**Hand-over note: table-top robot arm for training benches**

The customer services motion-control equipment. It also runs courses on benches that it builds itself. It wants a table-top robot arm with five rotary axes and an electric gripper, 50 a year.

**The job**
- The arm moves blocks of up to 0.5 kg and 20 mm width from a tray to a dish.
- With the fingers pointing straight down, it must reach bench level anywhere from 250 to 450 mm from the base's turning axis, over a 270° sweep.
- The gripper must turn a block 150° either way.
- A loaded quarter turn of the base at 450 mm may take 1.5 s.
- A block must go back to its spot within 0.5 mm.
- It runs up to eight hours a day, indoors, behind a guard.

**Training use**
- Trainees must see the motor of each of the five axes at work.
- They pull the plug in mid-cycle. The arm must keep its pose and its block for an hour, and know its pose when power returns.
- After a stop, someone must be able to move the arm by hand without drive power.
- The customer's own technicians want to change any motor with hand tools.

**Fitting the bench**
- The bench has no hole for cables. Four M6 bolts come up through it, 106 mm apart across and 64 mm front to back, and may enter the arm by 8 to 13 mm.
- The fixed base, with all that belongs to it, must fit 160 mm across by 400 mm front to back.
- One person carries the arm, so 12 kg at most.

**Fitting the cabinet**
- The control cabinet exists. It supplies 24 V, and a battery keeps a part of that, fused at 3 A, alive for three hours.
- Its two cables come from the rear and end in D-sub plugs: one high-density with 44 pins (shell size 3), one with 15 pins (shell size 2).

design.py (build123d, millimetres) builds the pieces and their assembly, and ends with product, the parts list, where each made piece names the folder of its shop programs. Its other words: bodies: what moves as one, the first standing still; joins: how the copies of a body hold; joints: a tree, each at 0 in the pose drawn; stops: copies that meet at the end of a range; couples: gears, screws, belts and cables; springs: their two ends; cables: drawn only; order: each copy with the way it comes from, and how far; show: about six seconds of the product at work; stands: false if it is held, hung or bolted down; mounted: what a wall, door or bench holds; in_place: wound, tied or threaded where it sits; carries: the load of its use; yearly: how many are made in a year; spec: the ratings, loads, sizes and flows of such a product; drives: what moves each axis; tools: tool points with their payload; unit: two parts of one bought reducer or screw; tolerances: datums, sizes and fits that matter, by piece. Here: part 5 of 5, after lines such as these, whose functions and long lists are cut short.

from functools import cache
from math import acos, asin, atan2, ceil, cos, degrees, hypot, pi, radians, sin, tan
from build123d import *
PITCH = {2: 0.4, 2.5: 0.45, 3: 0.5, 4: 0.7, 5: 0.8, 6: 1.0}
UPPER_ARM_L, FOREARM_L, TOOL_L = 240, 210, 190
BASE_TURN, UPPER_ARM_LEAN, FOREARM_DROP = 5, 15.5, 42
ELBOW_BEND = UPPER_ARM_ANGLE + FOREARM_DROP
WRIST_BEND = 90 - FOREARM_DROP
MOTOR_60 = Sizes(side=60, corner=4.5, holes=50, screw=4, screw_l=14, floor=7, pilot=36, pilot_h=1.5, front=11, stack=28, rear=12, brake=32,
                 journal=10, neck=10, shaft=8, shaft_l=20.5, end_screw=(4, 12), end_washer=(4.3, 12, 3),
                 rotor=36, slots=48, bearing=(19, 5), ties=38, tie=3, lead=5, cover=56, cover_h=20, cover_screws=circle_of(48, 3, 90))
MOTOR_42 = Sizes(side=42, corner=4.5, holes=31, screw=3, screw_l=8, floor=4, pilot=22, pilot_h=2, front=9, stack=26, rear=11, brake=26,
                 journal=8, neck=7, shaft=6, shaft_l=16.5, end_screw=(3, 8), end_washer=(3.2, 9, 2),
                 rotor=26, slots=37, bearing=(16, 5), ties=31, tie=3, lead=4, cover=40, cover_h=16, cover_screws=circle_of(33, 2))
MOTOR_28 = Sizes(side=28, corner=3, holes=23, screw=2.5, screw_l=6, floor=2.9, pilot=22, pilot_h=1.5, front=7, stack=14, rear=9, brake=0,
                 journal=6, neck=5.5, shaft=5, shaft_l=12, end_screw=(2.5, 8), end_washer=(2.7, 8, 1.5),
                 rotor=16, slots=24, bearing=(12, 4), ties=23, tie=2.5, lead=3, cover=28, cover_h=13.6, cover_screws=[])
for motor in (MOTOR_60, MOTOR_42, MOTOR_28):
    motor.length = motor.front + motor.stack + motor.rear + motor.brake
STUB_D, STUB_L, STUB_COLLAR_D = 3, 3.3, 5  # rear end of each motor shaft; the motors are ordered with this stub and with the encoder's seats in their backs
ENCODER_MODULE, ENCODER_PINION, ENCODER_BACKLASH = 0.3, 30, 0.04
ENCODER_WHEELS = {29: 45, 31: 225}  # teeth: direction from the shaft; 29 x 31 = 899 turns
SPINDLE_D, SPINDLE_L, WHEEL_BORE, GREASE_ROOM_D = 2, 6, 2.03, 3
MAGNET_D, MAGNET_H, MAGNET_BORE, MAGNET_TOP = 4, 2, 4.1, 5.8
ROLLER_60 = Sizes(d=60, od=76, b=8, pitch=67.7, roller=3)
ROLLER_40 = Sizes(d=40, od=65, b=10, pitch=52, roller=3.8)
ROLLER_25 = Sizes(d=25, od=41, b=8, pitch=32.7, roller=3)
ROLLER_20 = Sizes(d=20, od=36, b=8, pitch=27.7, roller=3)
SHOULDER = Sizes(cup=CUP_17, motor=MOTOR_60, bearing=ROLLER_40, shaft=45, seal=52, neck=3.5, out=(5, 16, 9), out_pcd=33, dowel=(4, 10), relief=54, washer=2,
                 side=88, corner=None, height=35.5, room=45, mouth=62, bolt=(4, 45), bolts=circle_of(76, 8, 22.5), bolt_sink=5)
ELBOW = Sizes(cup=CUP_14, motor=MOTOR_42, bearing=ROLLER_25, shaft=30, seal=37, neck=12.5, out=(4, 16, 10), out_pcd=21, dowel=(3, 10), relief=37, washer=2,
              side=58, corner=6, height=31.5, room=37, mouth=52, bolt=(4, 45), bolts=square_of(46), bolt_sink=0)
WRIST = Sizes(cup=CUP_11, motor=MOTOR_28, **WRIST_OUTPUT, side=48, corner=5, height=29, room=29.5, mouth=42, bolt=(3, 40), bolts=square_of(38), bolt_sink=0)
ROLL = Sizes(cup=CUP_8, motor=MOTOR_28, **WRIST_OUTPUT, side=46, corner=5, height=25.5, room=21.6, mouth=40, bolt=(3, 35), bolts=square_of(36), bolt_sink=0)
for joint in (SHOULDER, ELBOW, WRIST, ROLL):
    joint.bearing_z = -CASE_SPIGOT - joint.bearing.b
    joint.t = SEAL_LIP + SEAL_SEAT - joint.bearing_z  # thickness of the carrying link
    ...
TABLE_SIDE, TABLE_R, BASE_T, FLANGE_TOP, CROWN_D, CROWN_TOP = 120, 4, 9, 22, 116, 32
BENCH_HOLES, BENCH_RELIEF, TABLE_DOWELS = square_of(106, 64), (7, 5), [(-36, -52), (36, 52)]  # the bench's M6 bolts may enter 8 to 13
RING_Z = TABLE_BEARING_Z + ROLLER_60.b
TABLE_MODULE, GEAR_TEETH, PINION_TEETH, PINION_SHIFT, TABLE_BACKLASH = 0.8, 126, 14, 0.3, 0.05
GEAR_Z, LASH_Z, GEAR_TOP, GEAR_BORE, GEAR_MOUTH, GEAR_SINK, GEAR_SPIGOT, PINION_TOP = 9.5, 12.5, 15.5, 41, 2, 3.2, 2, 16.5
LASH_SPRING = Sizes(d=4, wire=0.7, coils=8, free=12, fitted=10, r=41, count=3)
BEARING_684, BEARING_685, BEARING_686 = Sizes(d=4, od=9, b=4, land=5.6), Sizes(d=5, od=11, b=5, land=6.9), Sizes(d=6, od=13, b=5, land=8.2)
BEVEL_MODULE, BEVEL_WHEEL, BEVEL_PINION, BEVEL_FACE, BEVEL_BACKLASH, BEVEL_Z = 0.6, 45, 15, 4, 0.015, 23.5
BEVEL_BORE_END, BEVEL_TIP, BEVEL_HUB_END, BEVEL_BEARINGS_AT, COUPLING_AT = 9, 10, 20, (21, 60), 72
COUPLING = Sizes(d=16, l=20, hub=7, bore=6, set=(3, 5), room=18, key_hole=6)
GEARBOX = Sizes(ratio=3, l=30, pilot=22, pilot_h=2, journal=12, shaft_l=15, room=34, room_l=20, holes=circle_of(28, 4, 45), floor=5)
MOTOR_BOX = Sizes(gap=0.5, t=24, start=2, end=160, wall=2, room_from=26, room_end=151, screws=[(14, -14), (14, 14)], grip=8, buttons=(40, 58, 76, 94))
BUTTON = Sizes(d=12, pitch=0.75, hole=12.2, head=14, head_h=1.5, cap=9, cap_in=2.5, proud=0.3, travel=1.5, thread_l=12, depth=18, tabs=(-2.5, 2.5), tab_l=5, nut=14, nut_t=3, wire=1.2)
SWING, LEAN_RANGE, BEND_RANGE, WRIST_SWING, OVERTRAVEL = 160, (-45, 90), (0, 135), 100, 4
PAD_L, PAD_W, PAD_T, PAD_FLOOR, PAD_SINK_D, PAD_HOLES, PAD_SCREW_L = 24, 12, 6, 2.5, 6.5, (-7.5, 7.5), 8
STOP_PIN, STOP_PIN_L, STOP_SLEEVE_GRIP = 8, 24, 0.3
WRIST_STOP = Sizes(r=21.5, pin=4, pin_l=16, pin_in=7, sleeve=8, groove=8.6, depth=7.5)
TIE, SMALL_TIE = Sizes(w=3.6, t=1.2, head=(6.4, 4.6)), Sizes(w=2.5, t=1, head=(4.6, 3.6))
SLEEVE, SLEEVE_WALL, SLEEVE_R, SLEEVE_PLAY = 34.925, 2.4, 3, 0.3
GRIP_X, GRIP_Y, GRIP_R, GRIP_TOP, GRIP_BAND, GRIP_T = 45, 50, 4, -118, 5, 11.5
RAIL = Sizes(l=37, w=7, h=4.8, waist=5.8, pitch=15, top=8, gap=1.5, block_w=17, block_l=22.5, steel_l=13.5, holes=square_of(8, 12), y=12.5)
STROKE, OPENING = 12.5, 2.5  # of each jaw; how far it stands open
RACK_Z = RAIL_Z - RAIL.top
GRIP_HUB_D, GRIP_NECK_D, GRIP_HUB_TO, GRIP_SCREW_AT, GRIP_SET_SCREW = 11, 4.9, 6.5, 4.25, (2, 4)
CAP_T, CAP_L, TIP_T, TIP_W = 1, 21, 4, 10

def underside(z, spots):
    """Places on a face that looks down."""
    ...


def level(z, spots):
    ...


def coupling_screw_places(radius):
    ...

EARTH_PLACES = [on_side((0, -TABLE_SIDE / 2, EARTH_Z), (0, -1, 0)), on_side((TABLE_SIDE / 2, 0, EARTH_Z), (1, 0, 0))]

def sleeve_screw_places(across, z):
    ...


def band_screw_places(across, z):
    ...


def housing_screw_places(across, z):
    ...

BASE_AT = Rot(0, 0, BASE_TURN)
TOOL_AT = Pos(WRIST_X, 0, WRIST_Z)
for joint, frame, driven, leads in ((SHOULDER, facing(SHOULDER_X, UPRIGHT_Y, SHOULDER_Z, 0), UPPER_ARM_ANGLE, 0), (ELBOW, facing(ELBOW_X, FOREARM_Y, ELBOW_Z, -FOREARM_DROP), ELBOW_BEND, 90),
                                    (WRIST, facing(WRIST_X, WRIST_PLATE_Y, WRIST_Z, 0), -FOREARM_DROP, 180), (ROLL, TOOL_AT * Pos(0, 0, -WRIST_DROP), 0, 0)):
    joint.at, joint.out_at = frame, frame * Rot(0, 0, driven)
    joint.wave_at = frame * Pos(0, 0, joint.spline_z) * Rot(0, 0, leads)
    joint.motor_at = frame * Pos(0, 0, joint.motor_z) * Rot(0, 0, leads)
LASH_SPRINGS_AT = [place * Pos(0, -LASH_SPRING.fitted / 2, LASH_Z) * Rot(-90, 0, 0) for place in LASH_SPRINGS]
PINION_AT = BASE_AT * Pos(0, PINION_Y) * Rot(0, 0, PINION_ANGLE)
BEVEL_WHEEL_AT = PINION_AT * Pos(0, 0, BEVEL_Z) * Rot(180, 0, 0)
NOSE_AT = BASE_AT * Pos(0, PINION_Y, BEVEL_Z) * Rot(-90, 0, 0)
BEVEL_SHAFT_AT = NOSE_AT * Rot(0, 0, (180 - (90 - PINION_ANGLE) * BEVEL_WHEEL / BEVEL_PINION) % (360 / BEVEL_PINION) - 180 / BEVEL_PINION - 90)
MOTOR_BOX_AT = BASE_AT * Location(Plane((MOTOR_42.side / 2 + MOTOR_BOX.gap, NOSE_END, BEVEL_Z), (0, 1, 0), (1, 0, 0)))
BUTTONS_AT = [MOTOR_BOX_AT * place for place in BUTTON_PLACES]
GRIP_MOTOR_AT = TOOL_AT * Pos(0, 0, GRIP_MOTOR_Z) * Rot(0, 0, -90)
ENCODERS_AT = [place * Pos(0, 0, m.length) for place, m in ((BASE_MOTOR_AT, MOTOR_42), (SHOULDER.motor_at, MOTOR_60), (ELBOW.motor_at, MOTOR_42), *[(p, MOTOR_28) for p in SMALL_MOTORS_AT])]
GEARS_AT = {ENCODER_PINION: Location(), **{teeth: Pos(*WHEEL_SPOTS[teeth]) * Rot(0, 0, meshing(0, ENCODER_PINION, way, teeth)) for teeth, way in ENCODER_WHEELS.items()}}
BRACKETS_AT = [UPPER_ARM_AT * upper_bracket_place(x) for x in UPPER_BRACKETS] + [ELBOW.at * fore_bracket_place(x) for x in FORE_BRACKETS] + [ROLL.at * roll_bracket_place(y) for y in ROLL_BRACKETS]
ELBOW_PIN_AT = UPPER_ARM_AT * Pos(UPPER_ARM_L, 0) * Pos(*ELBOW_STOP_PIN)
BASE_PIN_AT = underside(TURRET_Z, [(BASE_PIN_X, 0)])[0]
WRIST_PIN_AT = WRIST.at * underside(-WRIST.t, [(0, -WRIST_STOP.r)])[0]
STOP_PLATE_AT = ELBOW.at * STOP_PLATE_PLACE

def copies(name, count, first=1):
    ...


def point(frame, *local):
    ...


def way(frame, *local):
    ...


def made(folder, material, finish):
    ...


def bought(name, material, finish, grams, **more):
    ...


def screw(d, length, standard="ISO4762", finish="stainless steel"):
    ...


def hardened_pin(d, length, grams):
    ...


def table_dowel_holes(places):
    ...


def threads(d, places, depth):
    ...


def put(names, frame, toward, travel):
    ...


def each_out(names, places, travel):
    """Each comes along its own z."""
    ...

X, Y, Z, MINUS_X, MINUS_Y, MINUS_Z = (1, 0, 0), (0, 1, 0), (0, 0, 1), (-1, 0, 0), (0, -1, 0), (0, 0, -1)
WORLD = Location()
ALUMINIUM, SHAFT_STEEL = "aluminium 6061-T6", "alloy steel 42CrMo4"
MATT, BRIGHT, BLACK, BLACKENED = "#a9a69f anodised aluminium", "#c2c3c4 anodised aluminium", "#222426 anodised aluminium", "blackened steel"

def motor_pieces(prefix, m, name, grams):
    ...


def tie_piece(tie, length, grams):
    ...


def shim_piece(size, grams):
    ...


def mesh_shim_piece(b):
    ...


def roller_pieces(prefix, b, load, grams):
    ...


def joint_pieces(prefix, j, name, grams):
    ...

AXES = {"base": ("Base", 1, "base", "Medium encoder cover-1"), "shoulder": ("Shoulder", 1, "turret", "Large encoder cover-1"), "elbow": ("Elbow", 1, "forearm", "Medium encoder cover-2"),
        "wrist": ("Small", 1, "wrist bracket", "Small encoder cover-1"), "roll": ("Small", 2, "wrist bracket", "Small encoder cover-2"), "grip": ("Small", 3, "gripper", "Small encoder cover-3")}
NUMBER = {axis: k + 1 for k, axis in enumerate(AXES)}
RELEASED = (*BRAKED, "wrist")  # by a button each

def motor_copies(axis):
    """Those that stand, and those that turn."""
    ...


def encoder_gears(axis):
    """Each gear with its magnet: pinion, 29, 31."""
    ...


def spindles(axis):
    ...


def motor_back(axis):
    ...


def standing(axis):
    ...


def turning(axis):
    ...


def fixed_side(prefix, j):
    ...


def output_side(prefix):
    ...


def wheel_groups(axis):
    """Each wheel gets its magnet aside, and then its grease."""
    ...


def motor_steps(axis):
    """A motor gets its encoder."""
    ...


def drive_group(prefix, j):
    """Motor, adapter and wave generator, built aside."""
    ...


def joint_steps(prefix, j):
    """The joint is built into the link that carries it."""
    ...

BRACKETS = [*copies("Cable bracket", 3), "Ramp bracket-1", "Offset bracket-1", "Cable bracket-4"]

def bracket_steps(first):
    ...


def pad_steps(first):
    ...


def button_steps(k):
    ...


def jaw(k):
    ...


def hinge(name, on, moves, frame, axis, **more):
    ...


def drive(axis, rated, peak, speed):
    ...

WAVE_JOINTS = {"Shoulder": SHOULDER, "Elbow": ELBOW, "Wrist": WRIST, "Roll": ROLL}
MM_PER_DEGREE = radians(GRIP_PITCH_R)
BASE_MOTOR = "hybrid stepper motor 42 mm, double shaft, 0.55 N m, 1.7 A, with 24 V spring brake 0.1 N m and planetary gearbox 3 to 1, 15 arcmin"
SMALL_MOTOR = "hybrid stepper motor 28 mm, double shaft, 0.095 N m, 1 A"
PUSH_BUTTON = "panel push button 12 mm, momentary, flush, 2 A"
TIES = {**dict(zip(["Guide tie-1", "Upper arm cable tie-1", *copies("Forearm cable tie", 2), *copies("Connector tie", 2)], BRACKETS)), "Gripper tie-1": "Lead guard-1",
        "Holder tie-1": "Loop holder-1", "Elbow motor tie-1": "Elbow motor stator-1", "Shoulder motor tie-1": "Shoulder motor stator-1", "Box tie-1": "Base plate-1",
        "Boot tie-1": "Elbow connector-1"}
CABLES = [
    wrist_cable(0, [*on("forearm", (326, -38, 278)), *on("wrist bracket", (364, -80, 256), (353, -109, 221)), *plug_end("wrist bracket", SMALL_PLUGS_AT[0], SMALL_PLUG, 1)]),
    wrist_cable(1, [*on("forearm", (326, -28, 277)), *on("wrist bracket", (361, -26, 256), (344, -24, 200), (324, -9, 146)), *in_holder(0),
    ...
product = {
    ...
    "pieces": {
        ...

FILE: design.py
        "Motor plate": made("motor_plate", ALUMINIUM, BLACK),
        "Turret plate": made("turret_plate", ALUMINIUM, MATT),
        "Cable liner": made("cable_liner", "PA12", "black plastic"),
        "Shoulder upright": made("shoulder_upright", ALUMINIUM, MATT),
        "Upper arm": made("upper_arm", ALUMINIUM, MATT),
        "Forearm": made("forearm", ALUMINIUM, MATT),
        "Stop plate": made("stop_plate", ALUMINIUM, MATT),
        "Wrist plate": made("wrist_plate", ALUMINIUM, MATT),
        "Roll plate": made("roll_plate", ALUMINIUM, MATT),
        "Cable bracket": made("cable_bracket", "stainless steel 304", "stainless steel"),
        "Ramp bracket": made("ramp_bracket", "stainless steel 304", "stainless steel"),
        "Offset bracket": made("offset_bracket", "stainless steel 304", "stainless steel"),
        "Guide ring": made("guide_ring", "PA12", "black plastic"),
        "Loop holder": made("loop_holder", "PA12", "black plastic"),
        "Encoder pinion": made("encoder_pinion", "brass C360", "brass"),
        "Encoder wheel 29": made("encoder_wheel_29", "brass C360", "brass"),
        "Encoder wheel 31": made("encoder_wheel_31", "brass C360", "brass"),
        "Encoder frame": made("encoder_frame", "mild steel S235", BLACKENED),
        "Encoder board": made("encoder_board", "FR4", "green"),
        "Large encoder cover": made("large_encoder_cover", "PA12", "black plastic"),
        "Medium encoder cover": made("medium_encoder_cover", "PA12", "black plastic"),
        "Small encoder cover": made("small_encoder_cover", "PA12", "black plastic"),
        "Tool adapter": made("tool_adapter", ALUMINIUM, BRIGHT),
        "Gripper sleeve": made("gripper_sleeve", "aluminium 6063-T6", "#8e8f8c anodised aluminium"),
        "Gripper plate": made("gripper_plate", ALUMINIUM, BRIGHT),
        "Gripper housing": made("gripper_housing", ALUMINIUM, BLACK),
        "Gripper pinion": made("gripper_pinion", "steel C45", "bright steel"),
        "Rack": made("rack", "steel C45", "bright steel"),
        "Finger": made("finger", ALUMINIUM, BRIGHT),
        "Lead guard": made("lead_guard", "PA12", "black plastic"),
        **joint_pieces("Shoulder", SHOULDER, "strain wave reducer, cup component set 17 with Oldham hub, 100 to 1, 24 N m", (75, 30, 45)),
        **joint_pieces("Elbow", ELBOW, "strain wave reducer, cup component set 14 with Oldham hub, 100 to 1, 7.8 N m", (45, 18, 27)),
        **joint_pieces("Wrist", WRIST, "strain wave reducer, cup component set 11 with Oldham hub, 100 to 1, 5 N m", (25, 10, 15)),
        **joint_pieces("Roll", ROLL, "strain wave reducer, cup component set 8 with Oldham hub of 5 mm bore, 50 to 1, 1.8 N m", (13, 5.1, 7.8)),
        **roller_pieces("Table", ROLLER_60, 5.7, (38, 34)),
        **roller_pieces("Shoulder", ROLLER_40, 10.6, (92.7, 67.3)),
        **roller_pieces("Elbow", ROLLER_25, 3.83, (29, 21)),
        **roller_pieces("Wrist", ROLLER_20, 3.1, (23.6, 16.4)),
        **roller_pieces("Roll", ROLLER_20, 3.1, (23.6, 16.4)),
        **motor_pieces("Base", MOTOR_42, BASE_MOTOR, (33, 185, 1, 35, 109, 38, 16, 4, 0.2, 130, 35, 24, 6)),
        "Base gearbox case": bought(BASE_MOTOR, "steel", "#46484a paint", 200, threads=threads(3, underside(-GEARBOX.l, GEARBOX.holes), 7)),
        "Base gearbox carrier": bought(BASE_MOTOR, "steel", "ground steel", 75),
        **motor_pieces("Shoulder", MOTOR_60, "hybrid stepper motor 60 mm, double shaft, 1.2 N m, 2.8 A, with 24 V spring brake 0.6 N m", (90, 430, 1, 50, 225, 80, 18, 8, 0.3, 380, 60, 42, 10)),
        **motor_pieces("Elbow", MOTOR_42, "hybrid stepper motor 42 mm, double shaft, 0.55 N m, 1.7 A, with 24 V spring brake 0.3 N m", (33, 185, 1, 35, 109, 38, 16, 4, 0.2, 130, 35, 24, 6)),
        **motor_pieces("Small", MOTOR_28, SMALL_MOTOR, (11, 45, 0.3, 9, 23, 14, 4.6, 1.5, 0.1)),
        "Gripper motor rotor": bought(SMALL_MOTOR, "steel", "ground steel", 23),
        "Bevel wheel": bought("bevel gear, module 0.6, 45 teeth, bore 6 with cross hole 2, hardened and lapped", "steel", "bright steel", 15),
        "Bevel pinion": bought("bevel gear, module 0.6, 15 teeth, bore 4 with cross hole 1.5, hardened and lapped", "steel", "bright steel", 2.4),
        "Bevel wheel pin": bought("spring pin 2 x 12, ISO 8752, steel", "spring steel", BLACKENED, 0.2),
        "Bevel pinion pin": bought("spring pin 1.5 x 8, ISO 8752, steel", "spring steel", BLACKENED, 0.07),
        "Pinion shim": mesh_shim_piece(BEARING_684), "Bevel shim": mesh_shim_piece(BEARING_686),
        "Coupling": bought("Oldham coupling 16 x 20, bores 6, free of play, 1 N m", "aluminium", "aluminium", 8, threads=threads(COUPLING.set[0], coupling_screw_places(COUPLING.d / 2), (COUPLING.d - COUPLING.bore) / 2)),
        "Pinion bearing outer ring": {"bought": "BEARING 684"}, "Pinion bearing inner ring": {"bought": "BEARING 684"},
        "Nose bearing outer ring": {"bought": "BEARING 685"}, "Nose bearing inner ring": {"bought": "BEARING 685"},
        "Bevel bearing outer ring": {"bought": "BEARING 686"}, "Bevel bearing inner ring": {"bought": "BEARING 686"},
        "Jaw rail": bought("profile rail and carriage miniature 7, standard, 37 long, 0.98 kN", "bearing steel", "ground steel", 8),
        "Jaw carriage": bought("profile rail and carriage miniature 7, standard, 37 long, 0.98 kN", "bearing steel", "ground steel", 10, threads=threads(2, level(RAIL.top, RAIL.holes), 2.5)),
        "Finger cap": bought("rubber cap for flat bar 10 x 4, 20 deep, NBR", "rubber", "black rubber", 0.9),
        "Grommet": bought("cable grommet for hole 6, wall 2.4, bore 3, EPDM", "rubber", "black rubber", 0.1),
        "Gripper grommet": bought("cable grommet for hole 6, wall 2.4, bore 2, EPDM", "rubber", "black rubber", 0.1),
        "Encoder magnet": bought(f"sensor magnet {MAGNET_D} x {MAGNET_H}, NdFeB N35H, diametrally magnetised", "neodymium", "nickel", 0.19),
        "Encoder spindle": {"bought": f"ISO2338 {SPINDLE_D}x{SPINDLE_L}", "finish": "stainless steel"},
        "Friction shim": shim_piece(17, 0.5), "Elbow friction shim": shim_piece(14, 0.3), "Wrist friction shim": shim_piece(11, 0.2),
        "Stop pad": bought("polyurethane buffer pad 24 x 12 x 6 with two bushed holes for M3, 95 Shore A", "rubber", "black rubber", 1.8),
        "Stop sleeve": bought("polyurethane buffer sleeve 20 x 7.7 x 10, 95 Shore A", "rubber", "black rubber", 3.2),
        "Wrist stop sleeve": bought("polyurethane buffer sleeve 8 x 3.7 x 9, 95 Shore A", "rubber", "black rubber", 0.4),
        "Stop pin": hardened_pin(STOP_PIN, STOP_PIN_L, 9.5), "Wrist stop pin": hardened_pin(WRIST_STOP.pin, WRIST_STOP.pin_l, 1.6),
        "Base socket": bought("D-sub panel connector, high density, shell size 3, 44 crimp pins, 5 A", "steel, tin plated", "nickel", 12),

        "Socket screw": bought("D-sub jack post, M3 x 6 stud, 4-40 UNC socket", "brass", "nickel", 0.9, threads=[{"male": True, "d": 3, "pitch": PITCH[3], "from": [0, 0, 0], "to": [0, 0, -6]}]),
        "Base motor socket": bought("D-sub panel connector, shell size 2, 15 crimp pins, 5 A", "steel, tin plated", "nickel", 8),
        "Release button body": bought(PUSH_BUTTON, "stainless steel 304", "stainless steel", 5,
                                      threads=[{"male": True, "d": BUTTON.d, "pitch": BUTTON.pitch, "from": [0, 0, 0], "to": [0, 0, -BUTTON.thread_l]}]),
        "Release button cap": bought(PUSH_BUTTON, "stainless steel 304", "stainless steel", 0.8),
        "Release button nut": bought(PUSH_BUTTON, "nickel brass", "nickel", 1.1,
                                     threads=[{"male": False, "d": BUTTON.d, "pitch": BUTTON.pitch, "from": [0, 0, -MOTOR_BOX.wall], "to": [0, 0, -MOTOR_BOX.wall - BUTTON.nut_t]}]),
        "Shoulder connector": bought("latching in-line connector pair with cover, 10 poles, 5 A", "nylon", "black plastic", 7),
        "Elbow connector": bought("latching connector pair in a boot that the leads enter from one side, 10 poles, 3 A", "nylon", "black plastic", 16),
        "Small connector": bought("latching in-line connector pair with cover, 8 poles, 2 A", "nylon", "black plastic", 3),
        "Guide tie": tie_piece(TIE, 140, 0.6), "Upper arm cable tie": tie_piece(TIE, 140, 0.5), "Forearm cable tie": tie_piece(TIE, 140, 0.4), "Box tie": tie_piece(TIE, 140, 0.5),
        "Boot tie": tie_piece(TIE, 140, 0.5), "Elbow motor tie": tie_piece(TIE, 200, 0.9), "Shoulder motor tie": tie_piece(TIE, 300, 1.3),
        **{name: tie_piece(SMALL_TIE, 100, 0.2) for name in ("Connector tie", "Gripper tie", "Holder tie", "Bundle tie", "Lead tie")},
        "Table dowel": {"bought": "ISO2338 4x10"}, "Turret dowel": {"bought": "ISO2338 3x8"}, "Upright dowel": {"bought": "ISO2338 4x12"}, "Roll plate dowel": {"bought": "ISO2338 3x10"},
        # all screws are locked with medium thread locker, and those of the reducers are class 12.9; the names say neither
        "Box screw": screw(4, 10), "Table bolt": screw(5, 12), "Earth screw": screw(4, 6, "ISO7380"), "Clamp ring screw": screw(3, 10, "ISO10642", BLACKENED),
        "Ring gear screw": screw(3, 12), "Duct screw": screw(3, 8, "ISO10642", BLACKENED), "Motor box screw": screw(4, 16), "Bevel set screw": screw(*COUPLING.set, "ISO4026", BLACKENED),
        "Motor plate screw": screw(4, 40), "Base motor screw": screw(3, 10), "Pad screw": screw(3, PAD_SCREW_L, "ISO7380", BLACKENED),
        "Turret screw": screw(4, 16), "Upright screw": screw(5, 20), "Roll plate screw": screw(4, 16), "Stop screw": screw(4, 12),
        "Board screw": screw(2, 12), "Cover screw": screw(2, 16), "Sleeve screw": screw(3, 8, "ISO7380", BLACKENED), "Gripper plate screw": screw(2, 8),
        "Gripper motor screw": screw(MOTOR_28.screw, MOTOR_28.screw_l), "Gripper set screw": screw(*GRIP_SET_SCREW, "ISO4026", BLACKENED), "Rail screw": screw(2, 6), "Rack screw": screw(2, 5),
        "Housing screw": screw(3, 6, "ISO7380"), "Finger screw": screw(3, 16), "Guard screw": screw(2, 5, finish=BLACKENED), "Bracket screw": screw(3, 6, "ISO7380"),
        "Holder screw": screw(3, 8, "ISO7380", BLACKENED),
    },
    # the elbow's connector hangs on the motor's leads and the tied end of its cable, and the bundle's ties on their cables; each is listed with the link that it follows
    "bodies": {
        "base": ["Base plate-1", "Table case-1"],
        "turret": ["Table bearing inner ring-1", "Output table-1", "Ring gear-1", *copies("Ring gear screw", 5), "Lash ring-1", *copies("Lash spring", 3), "Lash collar-1", "Turret plate-1",
                   *copies("Turret screw", 5), "Turret dowel-1", "Cable liner-1", "Stop pin-2", "Shoulder upright-1", *copies("Upright screw", 4), *copies("Upright dowel", 2), *copies("Stop pad", 2), *copies("Pad screw", 4),
                   *fixed_side("Shoulder", SHOULDER), "Shoulder connector-1", "Shoulder motor tie-1", "Lead tie-1"],
        "upper arm": ["Upper arm-1", *output_side("Shoulder"), *output_side("Elbow"), "Stop pin-1", "Stop sleeve-1", *BRACKETS[:2], *copies("Bracket screw", 4),
                      "Guide ring-1", "Guide tie-1", "Upper arm cable tie-1"],
        "forearm": ["Forearm-1", *fixed_side("Elbow", ELBOW), *output_side("Wrist"), "Stop plate-1", *copies("Stop screw", 2), *BRACKETS[2:4], *copies("Bracket screw", 4, 5),
                    *copies("Forearm cable tie", 2), "Bundle tie-1", "Elbow motor tie-1", "Elbow connector-1", "Boot tie-1"],
        "wrist bracket": ["Wrist plate-1", "Wrist stop pin-1", "Wrist stop sleeve-1", "Roll plate-1", *copies("Roll plate screw", 2), *copies("Roll plate dowel", 2), *fixed_side("Wrist", WRIST),
                          *fixed_side("Roll", ROLL), *BRACKETS[4:], *copies("Bracket screw", 4, 9), *copies("Small connector", 2), *copies("Connector tie", 2),
                          "Loop holder-1", *copies("Holder screw", 2), "Holder tie-1"],
        "gripper": ["Tool adapter-1", *output_side("Roll"), "Gripper sleeve-1", *copies("Sleeve screw", 4), "Gripper plate-1", *copies("Gripper plate screw", 4), *copies("Gripper motor screw", 4),
                    *standing("grip"), *copies("Jaw rail", 2), *copies("Rail screw", 4), "Gripper housing-1", *copies("Housing screw", 2), *copies("Gripper grommet", 2), "Lead guard-1",
                    *copies("Guard screw", 2), "Small connector-3", "Gripper tie-1"],
        "right jaw": jaw(1),
        "left jaw": jaw(2),
        "table pinion": ["Pinion shaft-1", "Bevel wheel-1", "Bevel wheel pin-1", *copies("Pinion bearing inner ring", 2)],
        "bevel shaft": ["Bevel shaft-1", "Bevel pinion-1", "Bevel pinion pin-1", "Nose bearing inner ring-1", "Bevel bearing inner ring-1", "Coupling-1", *copies("Bevel set screw", 2), "Base gearbox carrier-1"],
        "base rotor": turning("base"),
        **{f"{p.lower()} rotor": [*turning(p.lower()), f"{p} wave generator-1", f"{p} end washer-1", f"{p} end screw-1", *copies(f"{p} set screw", 2)] for p in WAVE_JOINTS},
        "grip rotor": [*turning("grip"), "Gripper pinion-1", "Gripper set screw-1"],
        **{f"{axis} encoder {teeth}": gear for axis in AXES for teeth, gear in zip(ENCODER_WHEELS, encoder_gears(axis)[1:])},
        **{f"{axis} release": [f"Release button cap-{NUMBER[axis]}"] for axis in RELEASED},
    },
    "joins": [
        *[[f"Table dowel-{k}", "Base plate-1", "press"] for k in (1, 2)], ["Turret dowel-1", "Output table-1", "press"],
        *[[f"Upright dowel-{k}", "Turret plate-1", "press"] for k in (1, 2)], *[[f"Roll plate dowel-{k}", "Roll plate-1", "press"] for k in (1, 2)],
        *[[f"Pinion bearing inner ring-{k}", "Pinion shaft-1", "press"] for k in (1, 2)], *[[f"{end} bearing inner ring-1", "Bevel shaft-1", "press"] for end in ("Nose", "Bevel")],
        *[[f"{gear} pin-1", piece, "press"] for gear, shaft in (("Bevel wheel", "Pinion shaft-1"), ("Bevel pinion", "Bevel shaft-1")) for piece in (f"{gear}-1", shaft)],
        *[[f"{p} output dowel-1", f"{p} output shaft-1", "press"] for p in WAVE_JOINTS],
        *[[f"{p} lip seal-1", link, "press"] for p, link in zip(WAVE_JOINTS, ("Shoulder upright-1", "Forearm-1", "Wrist plate-1", "Roll plate-1"))],
        # retaining compound keeps an inner ring on its shoulder, so that the hub disc can seat solid on the shaft
        *[[f"{p} bearing inner ring-1", f"{p} output shaft-1", "glue"] for p in WAVE_JOINTS],
        *[[*gear, "glue"] for axis in AXES for gear in encoder_gears(axis)],
        *[[encoder_gears(axis)[0][0], motor_copies(axis)[1][0], "press"] for axis in AXES],
        *[[spindle, motor_back(axis), "press"] for axis in AXES for spindle in spindles(axis)],
        ["Stop pin-1", "Upper arm-1", "press"], ["Stop sleeve-1", "Stop pin-1", "press"], ["Stop pin-2", "Turret plate-1", "press"],
        ["Wrist stop pin-1", "Wrist plate-1", "press"], ["Wrist stop sleeve-1", "Wrist stop pin-1", "press"], ["Cable liner-1", "Turret plate-1", "glue"],
        *[[f"Finger cap-{k}", f"Finger-{k}", "glue"] for k in (1, 2)],
        # the cable ties close with their own ratchets
        *[[tie, piece, "tie"] for tie, piece in TIES.items()], ["Guide tie-1", "Guide ring-1", "tie"],
        *[[tie, plug, "tie"] for tie, plug in zip([*copies("Connector tie", 2), "Gripper tie-1", "Shoulder motor tie-1"], [*copies("Small connector", 3), "Shoulder connector-1"])],
    ],
    "joints": [
        hinge("base", "base", "turret", Pos(0, 0, RING_Z), Z, range=[BASE_TURN - 90 + end for end in (-SWING, SWING)]),
        hinge("shoulder", "turret", "upper arm", SHOULDER.at, MINUS_Z, range=[end - UPPER_ARM_LEAN for end in LEAN_RANGE]),
        hinge("elbow", "upper arm", "forearm", ELBOW.at, MINUS_Z, range=[end - ELBOW_BEND for end in BEND_RANGE]),
        hinge("wrist", "forearm", "wrist bracket", WRIST.at, MINUS_Z, range=[end - WRIST_BEND for end in (-WRIST_SWING, WRIST_SWING)]),
        hinge("roll", "wrist bracket", "gripper", ROLL.at, Z, range=[-170, 170]),
        {"name": "grip", "type": "slide", "on": "gripper", "moves": "right jaw", "at": point(TOOL_AT, 0, -RAIL.y, RACK_Z), "axis": X, "range": [-OPENING, STROKE - OPENING]},
        {"name": "left jaw", "type": "slide", "on": "gripper", "moves": "left jaw", "at": point(TOOL_AT, 0, RAIL.y, RACK_Z), "axis": MINUS_X, "range": [-OPENING, STROKE - OPENING]},
        hinge("table pinion", "base", "table pinion", PINION_AT * Pos(0, 0, PINION_TOP), Z),
        hinge("bevel shaft", "base", "bevel shaft", NOSE_AT * Pos(0, 0, BEVEL_BEARINGS_AT[0]), Z),
        *[hinge(f"{axis} rotor", AXES[axis][2], f"{axis} rotor", at, Z) for axis, at in zip(AXES, ENCODERS_AT)],
        *[hinge(f"{axis} encoder {teeth}", AXES[axis][2], f"{axis} encoder {teeth}", at * GEARS_AT[teeth] * Pos(0, 0, STUB_L / 2), Z) for axis, at in zip(AXES, ENCODERS_AT) for teeth in ENCODER_WHEELS],
        *[{"name": f"{axis} release", "type": "slide", "on": "base", "moves": f"{axis} release", "at": point(at, 0, 0, BUTTON.head_h), "axis": way(at, *MINUS_Z), "range": [0, BUTTON.travel]}
          for axis, at in zip(RELEASED, BUTTONS_AT)],
    ],
    # the lash ring yields by a tenth of a degree only, and is listed with the turret
    "springs": [{"copy": copy, "from": ["turret", point(at, 0, 0, 0)], "to": ["turret", point(at, 0, 0, LASH_SPRING.fitted)]} for copy, at in zip(copies("Lash spring", 3), LASH_SPRINGS_AT)],
    # the padded stops of base, shoulder, elbow and wrist lie beyond the controller's ranges and are not listed
    "stops": [{"joint": joint, "at": at, "between": [rack, "Gripper housing-1"]} for joint, rack in (("grip", "Rack-1"), ("left jaw", "Rack-2")) for at in (-OPENING, STROKE - OPENING)],
    "couples": [
        {"follows": "table pinion", "drive": "base", "ratio": -GEAR_TEETH / PINION_TEETH, "between": ["Pinion shaft-1", "Ring gear-1"]},
        {"follows": "bevel shaft", "drive": "table pinion", "ratio": BEVEL_WHEEL / BEVEL_PINION, "between": ["Bevel pinion-1", "Bevel wheel-1"]},
        {"follows": "base rotor", "drive": "bevel shaft", "ratio": GEARBOX.ratio, "between": ["Base motor rotor-1", "Base gearbox carrier-1"], "unit": True},
        *[{"follows": f"{p.lower()} rotor", "drive": p.lower(), "ratio": ratio, "between": [f"{p} wave generator-1", f"{p} flexspline-1"], "unit": True} for p, ratio in zip(WAVE_JOINTS, (100, -100, -100, -50))],
        {"follows": "grip rotor", "drive": "grip", "ratio": 1 / MM_PER_DEGREE, "between": ["Gripper pinion-1", "Rack-1"]},
        {"follows": "left jaw", "drive": "grip rotor", "ratio": MM_PER_DEGREE, "between": ["Rack-2", "Gripper pinion-1"]},
        *[{"follows": f"{axis} encoder {teeth}", "drive": f"{axis} rotor", "ratio": -ENCODER_PINION / teeth, "between": [gear[0], encoder_gears(axis)[0][0]]}
          for axis in AXES for teeth, gear in zip(ENCODER_WHEELS, encoder_gears(axis)[1:])],
    ],
    # the gripper holds at four fifths of its current, 12.5 N on each jaw; its force is given for both jaws together
    "drives": [drive("base", 6, 10, 90), drive("shoulder", 24, 54, 60), drive("elbow", 7.8, 28, 90), drive("wrist", 3.3, 6.6, 120), drive("roll", 1.6, 3.3, 180), drive("grip", 25, 30, 50)],
    "tools": [{"on": "Gripper housing-1", "at": point(TOOL_AT, 0, 0, CAP_L / 2 - TOOL_L), "payload_kg": 0.5}],
    "carries": [{"on": copies("Finger", 2), "newtons": 5}],
    "cables": CABLES,
    "tolerances": {"Base plate": table_dowel_holes(level(BASE_T, TABLE_DOWELS)), "Table case": table_dowel_holes(underside(BASE_T, TABLE_DOWELS))},
    "order": [
        *[group for axis in AXES for group in wheel_groups(axis)],
        {"group": "floor", "steps": [{"put": ["Base plate-1"]}, put(copies("Table dowel", 2), BASE_AT, Z, 15), put("Pinion shim-1", BASE_AT, Z, 10),
                                     put("Cable duct-1", BASE_AT, MINUS_Z, 30), put(copies("Duct screw", 3), BASE_AT, MINUS_Z, 12)]},
        {"group": "pinion", "steps": [
            {"put": ["Pinion shaft-1"]}, put("Bevel wheel-1", BASE_AT, Z, 20), put("Bevel wheel pin-1", BEVEL_WHEEL_AT, X, 25),
            put(["Pinion bearing outer ring-1", "Pinion bearing inner ring-1"], BASE_AT, MINUS_Z, 8), put(["Pinion bearing outer ring-2", "Pinion bearing inner ring-2"], BASE_AT, Z, 8)]},
        {"group": "ring gear", "steps": [{"put": ["Ring gear-1"]}, put(copies("Lash spring", 3), BASE_AT, Z, 15), put("Lash ring-1", BASE_AT, Z, 15), put("Lash collar-1", BASE_AT, Z, 10)]},
        {"group": "motor box", "steps": [
            {"put": ["Motor box-1"]}, *[step for k in (1, 2, 3, 4) for step in button_steps(k)], put("Base motor socket-1", MOTOR_BOX_AT, X, 15), put(copies("Socket screw", 2, 3), MOTOR_BOX_AT, X, 15)]},
        {"group": "bevel shaft", "steps": [
            {"put": ["Bevel shaft-1"]}, put(["Nose bearing outer ring-1", "Nose bearing inner ring-1"], NOSE_AT, MINUS_Z, 20), put(["Bevel bearing outer ring-1", "Bevel bearing inner ring-1"], NOSE_AT, Z, 25),
            put("Bevel pinion-1", NOSE_AT, MINUS_Z, 15), put("Bevel pinion pin-1", BEVEL_SHAFT_AT, X, 15)]},
        # the base motor's gearbox goes on after the encoder, whose pinion is pressed on with the shaft's end on an anvil; the gearbox's own screws are not drawn
        {"group": "table drive", "steps": [
            *motor_steps("base"), put(["Base gearbox case-1", "Base gearbox carrier-1"], NOSE_AT, MINUS_Z, 25), put("Coupling-1", NOSE_AT, MINUS_Z, 12), put("Bevel set screw-2", BEVEL_SHAFT_AT, X, 15),
            put("Motor plate-1", NOSE_AT, MINUS_Z, 35), put(copies("Base motor screw", 4), NOSE_AT, MINUS_Z, 45)]},
        # each output gets its dowel before it goes into its bearing
        {"group": "output table", "steps": [{"put": ["Output table-1"]}, put("Turret dowel-1", BASE_AT, Z, 10)]},
        *[{"group": f"{p} shaft", "steps": [{"put": [f"{p} output shaft-1"]}, put(f"{p} output dowel-1", j.at, MINUS_Z, 12)]} for p, j in WAVE_JOINTS.items()],
        {"group": "table", "steps": [
            {"put": ["Table case-1"]}, put(["Table bearing outer ring-1", "Table bearing inner ring-1"], BASE_AT, Z, 25), put("Bearing clamp ring-1", BASE_AT, Z, 10),
            put(copies("Clamp ring screw", 8), BASE_AT, Z, 15), put("@output table", BASE_AT, Z, 25), put("@pinion", BASE_AT, MINUS_Z, 30), put("@ring gear", BASE_AT, MINUS_Z, 20),
            put(copies("Ring gear screw", 5), BASE_AT, MINUS_Z, 20), put("@floor", BASE_AT, MINUS_Z, 25), put(copies("Table bolt", 4), BASE_AT, Z, 30), put("@bevel shaft", NOSE_AT, Z, 65),
            put("Bevel shim-1", NOSE_AT, Z, 20), put("@table drive", NOSE_AT, Z, 20), {"put": copies("Motor plate screw", 4), "path": [way(NOSE_AT, 0, 0, 45), [0, 0, 40]]},
            put("Bevel set screw-1", BEVEL_SHAFT_AT, X, 25), put("@motor box", MOTOR_BOX_AT, Z, 20), put(copies("Motor box screw", 2), MOTOR_BOX_AT, Z, 30),
            *pad_steps(3), *each_out(copies("Earth screw", 2), [BASE_AT * p for p in EARTH_PLACES], 12)]},
        *[drive_group(p, j) for p, j in WAVE_JOINTS.items()],
        {"group": "turret", "steps": [
            {"put": ["Turret plate-1"]}, put(copies("Upright dowel", 2), WORLD, Z, 15), put("Shoulder upright-1", WORLD, Z, 15), put(copies("Upright screw", 4), WORLD, MINUS_Z, 30),
            put("Stop pin-2", BASE_PIN_AT, Z, 15), *pad_steps(1), *joint_steps("Shoulder", SHOULDER)]},
        {"group": "upper arm", "steps": [{"put": ["Upper arm-1"]}, put("Stop pin-1", ELBOW_PIN_AT, Z, 20), put("Stop sleeve-1", ELBOW_PIN_AT, Z, 15), *bracket_steps(1)]},
        {"group": "forearm", "steps": [{"put": ["Forearm-1"]}, *joint_steps("Elbow", ELBOW), put("Stop plate-1", STOP_PLATE_AT, MINUS_Z, 20), put(copies("Stop screw", 2), STOP_PLATE_AT, MINUS_Z, 20), *bracket_steps(3)]},
        {"group": "wrist", "steps": [{"put": ["Wrist plate-1"]}, put("Wrist stop pin-1", WRIST_PIN_AT, Z, 12), put("Wrist stop sleeve-1", WRIST_PIN_AT, Z, 12), *joint_steps("Wrist", WRIST)]},
        {"group": "gripper", "steps": [
            *motor_steps("grip"), put("Gripper pinion-1", WORLD, MINUS_Z, 20), put("Gripper set screw-1", GRIP_MOTOR_AT, X, 15), put("Gripper plate-1", WORLD, MINUS_Z, 30),
            put(copies("Gripper motor screw", 4), WORLD, MINUS_Z, 20), put(copies("Jaw rail", 2), WORLD, MINUS_Z, 20), put(copies("Rail screw", 4), WORLD, MINUS_Z, 20),
            put("Jaw carriage-1", WORLD, MINUS_X, 35), put("Jaw carriage-2", WORLD, X, 35), put(copies("Rack", 2), WORLD, MINUS_Z, 15), put(copies("Rack screw", 8), WORLD, MINUS_Z, 15),
            put("Gripper housing-1", WORLD, MINUS_Z, 30), *each_out(copies("Housing screw", 2), housing_screw_places(GRIP_Y, 0), 12), put(copies("Finger", 2), WORLD, MINUS_Z, 10),
            put(copies("Finger screw", 4), WORLD, MINUS_Z, 55), put(copies("Finger cap", 2), WORLD, MINUS_Z, 25), put("Gripper sleeve-1", WORLD, Z, 55),
            *each_out(copies("Gripper plate screw", 4), band_screw_places(GRIP_X, 0), 12), put(copies("Gripper grommet", 2), WORLD, X, 10), put("Lead guard-1", WORLD, X, 12), put(copies("Guard screw", 2), WORLD, X, 20)]},
        {"group": "hand", "steps": [
            {"put": ["Roll plate-1"]}, put(copies("Roll plate dowel", 2), WORLD, Z, 12), *joint_steps("Roll", ROLL), put("Tool adapter-1", WORLD, MINUS_Z, 12),
            put(copies("Roll output screw", 6), WORLD, MINUS_Z, 25), put("@gripper", WORLD, MINUS_Z, 20), *each_out(copies("Sleeve screw", 4), sleeve_screw_places(SLEEVE, 0), 12)]},
        {"put": ["@table"]},
        put("@turret", WORLD, Z, 20), put(copies("Turret screw", 5), WORLD, Z, 25), put("Cable liner-1", WORLD, Z, 15),
        put("@upper arm", WORLD, Y, 25), put(copies("Shoulder output screw", 6), WORLD, Y, 30),
        put("@forearm", WORLD, MINUS_Y, 25), put(copies("Elbow output screw", 6), WORLD, Y, 30),
        put("@wrist", WORLD, MINUS_Y, 25), put(copies("Wrist output screw", 6), WORLD, Y, 25),
        {"put": ["@hand"], "path": [[0, 0, -8], [0, 70, 0]]}, put(copies("Roll plate screw", 2), WORLD, MINUS_Z, 25),
        *bracket_steps(5), put("Loop holder-1", WORLD, X, 20), put(copies("Holder screw", 2), WORLD, X, 25), put("Guide ring-1", BRACKETS_AT[0], Z, 20),
        put("Shoulder connector-1", WORLD, MINUS_Z, 15), put("Elbow connector-1", WORLD, MINUS_Y, 60),
        put(copies("Small connector", 2), WORLD, X, 40), put("Small connector-3", WORLD, X, 20),
        {"put": [*TIES, "Bundle tie-1", "Lead tie-1"], "in_place": "tied"},
        put("Connector box-1", BASE_AT, Z, 20), put(copies("Box screw", 2), BASE_AT, Z, 25), put("Base socket-1", BASE_AT, Y, 15), put(copies("Socket screw", 2), BASE_AT, Y, 15),
    ],
    "show": [
        {"move": {"grip": 10, "shoulder": -6, "elbow": -8, "wrist": 14}, "seconds": 0.6},
        {"move": {"shoulder": 0, "elbow": 0, "wrist": 0}, "seconds": 0.5},
        {"move": {"grip": 3}, "seconds": 0.3},
        {"move": {"shoulder": -12, "elbow": -22, "wrist": 34}, "seconds": 0.7},
        {"move": {"base": -60, "roll": 90, "shoulder": 10, "elbow": -45, "wrist": 35}, "seconds": 1},
        {"move": {"shoulder": 27, "elbow": -36, "wrist": 9}, "seconds": 0.6},
        {"move": {"grip": 10}, "seconds": 0.3},
        {"move": {"base": -20, "roll": -90, "shoulder": 0, "elbow": -70, "wrist": 20}, "seconds": 1},
        {"move": {"base": 0, "roll": 0, "shoulder": 0, "elbow": 0, "wrist": 0, "grip": 0}, "seconds": 1},
    ],
    "stands": False,
    "mounted": ["Base plate-1"],
    "spec": {"grams": 9400, "volts": 24},
}
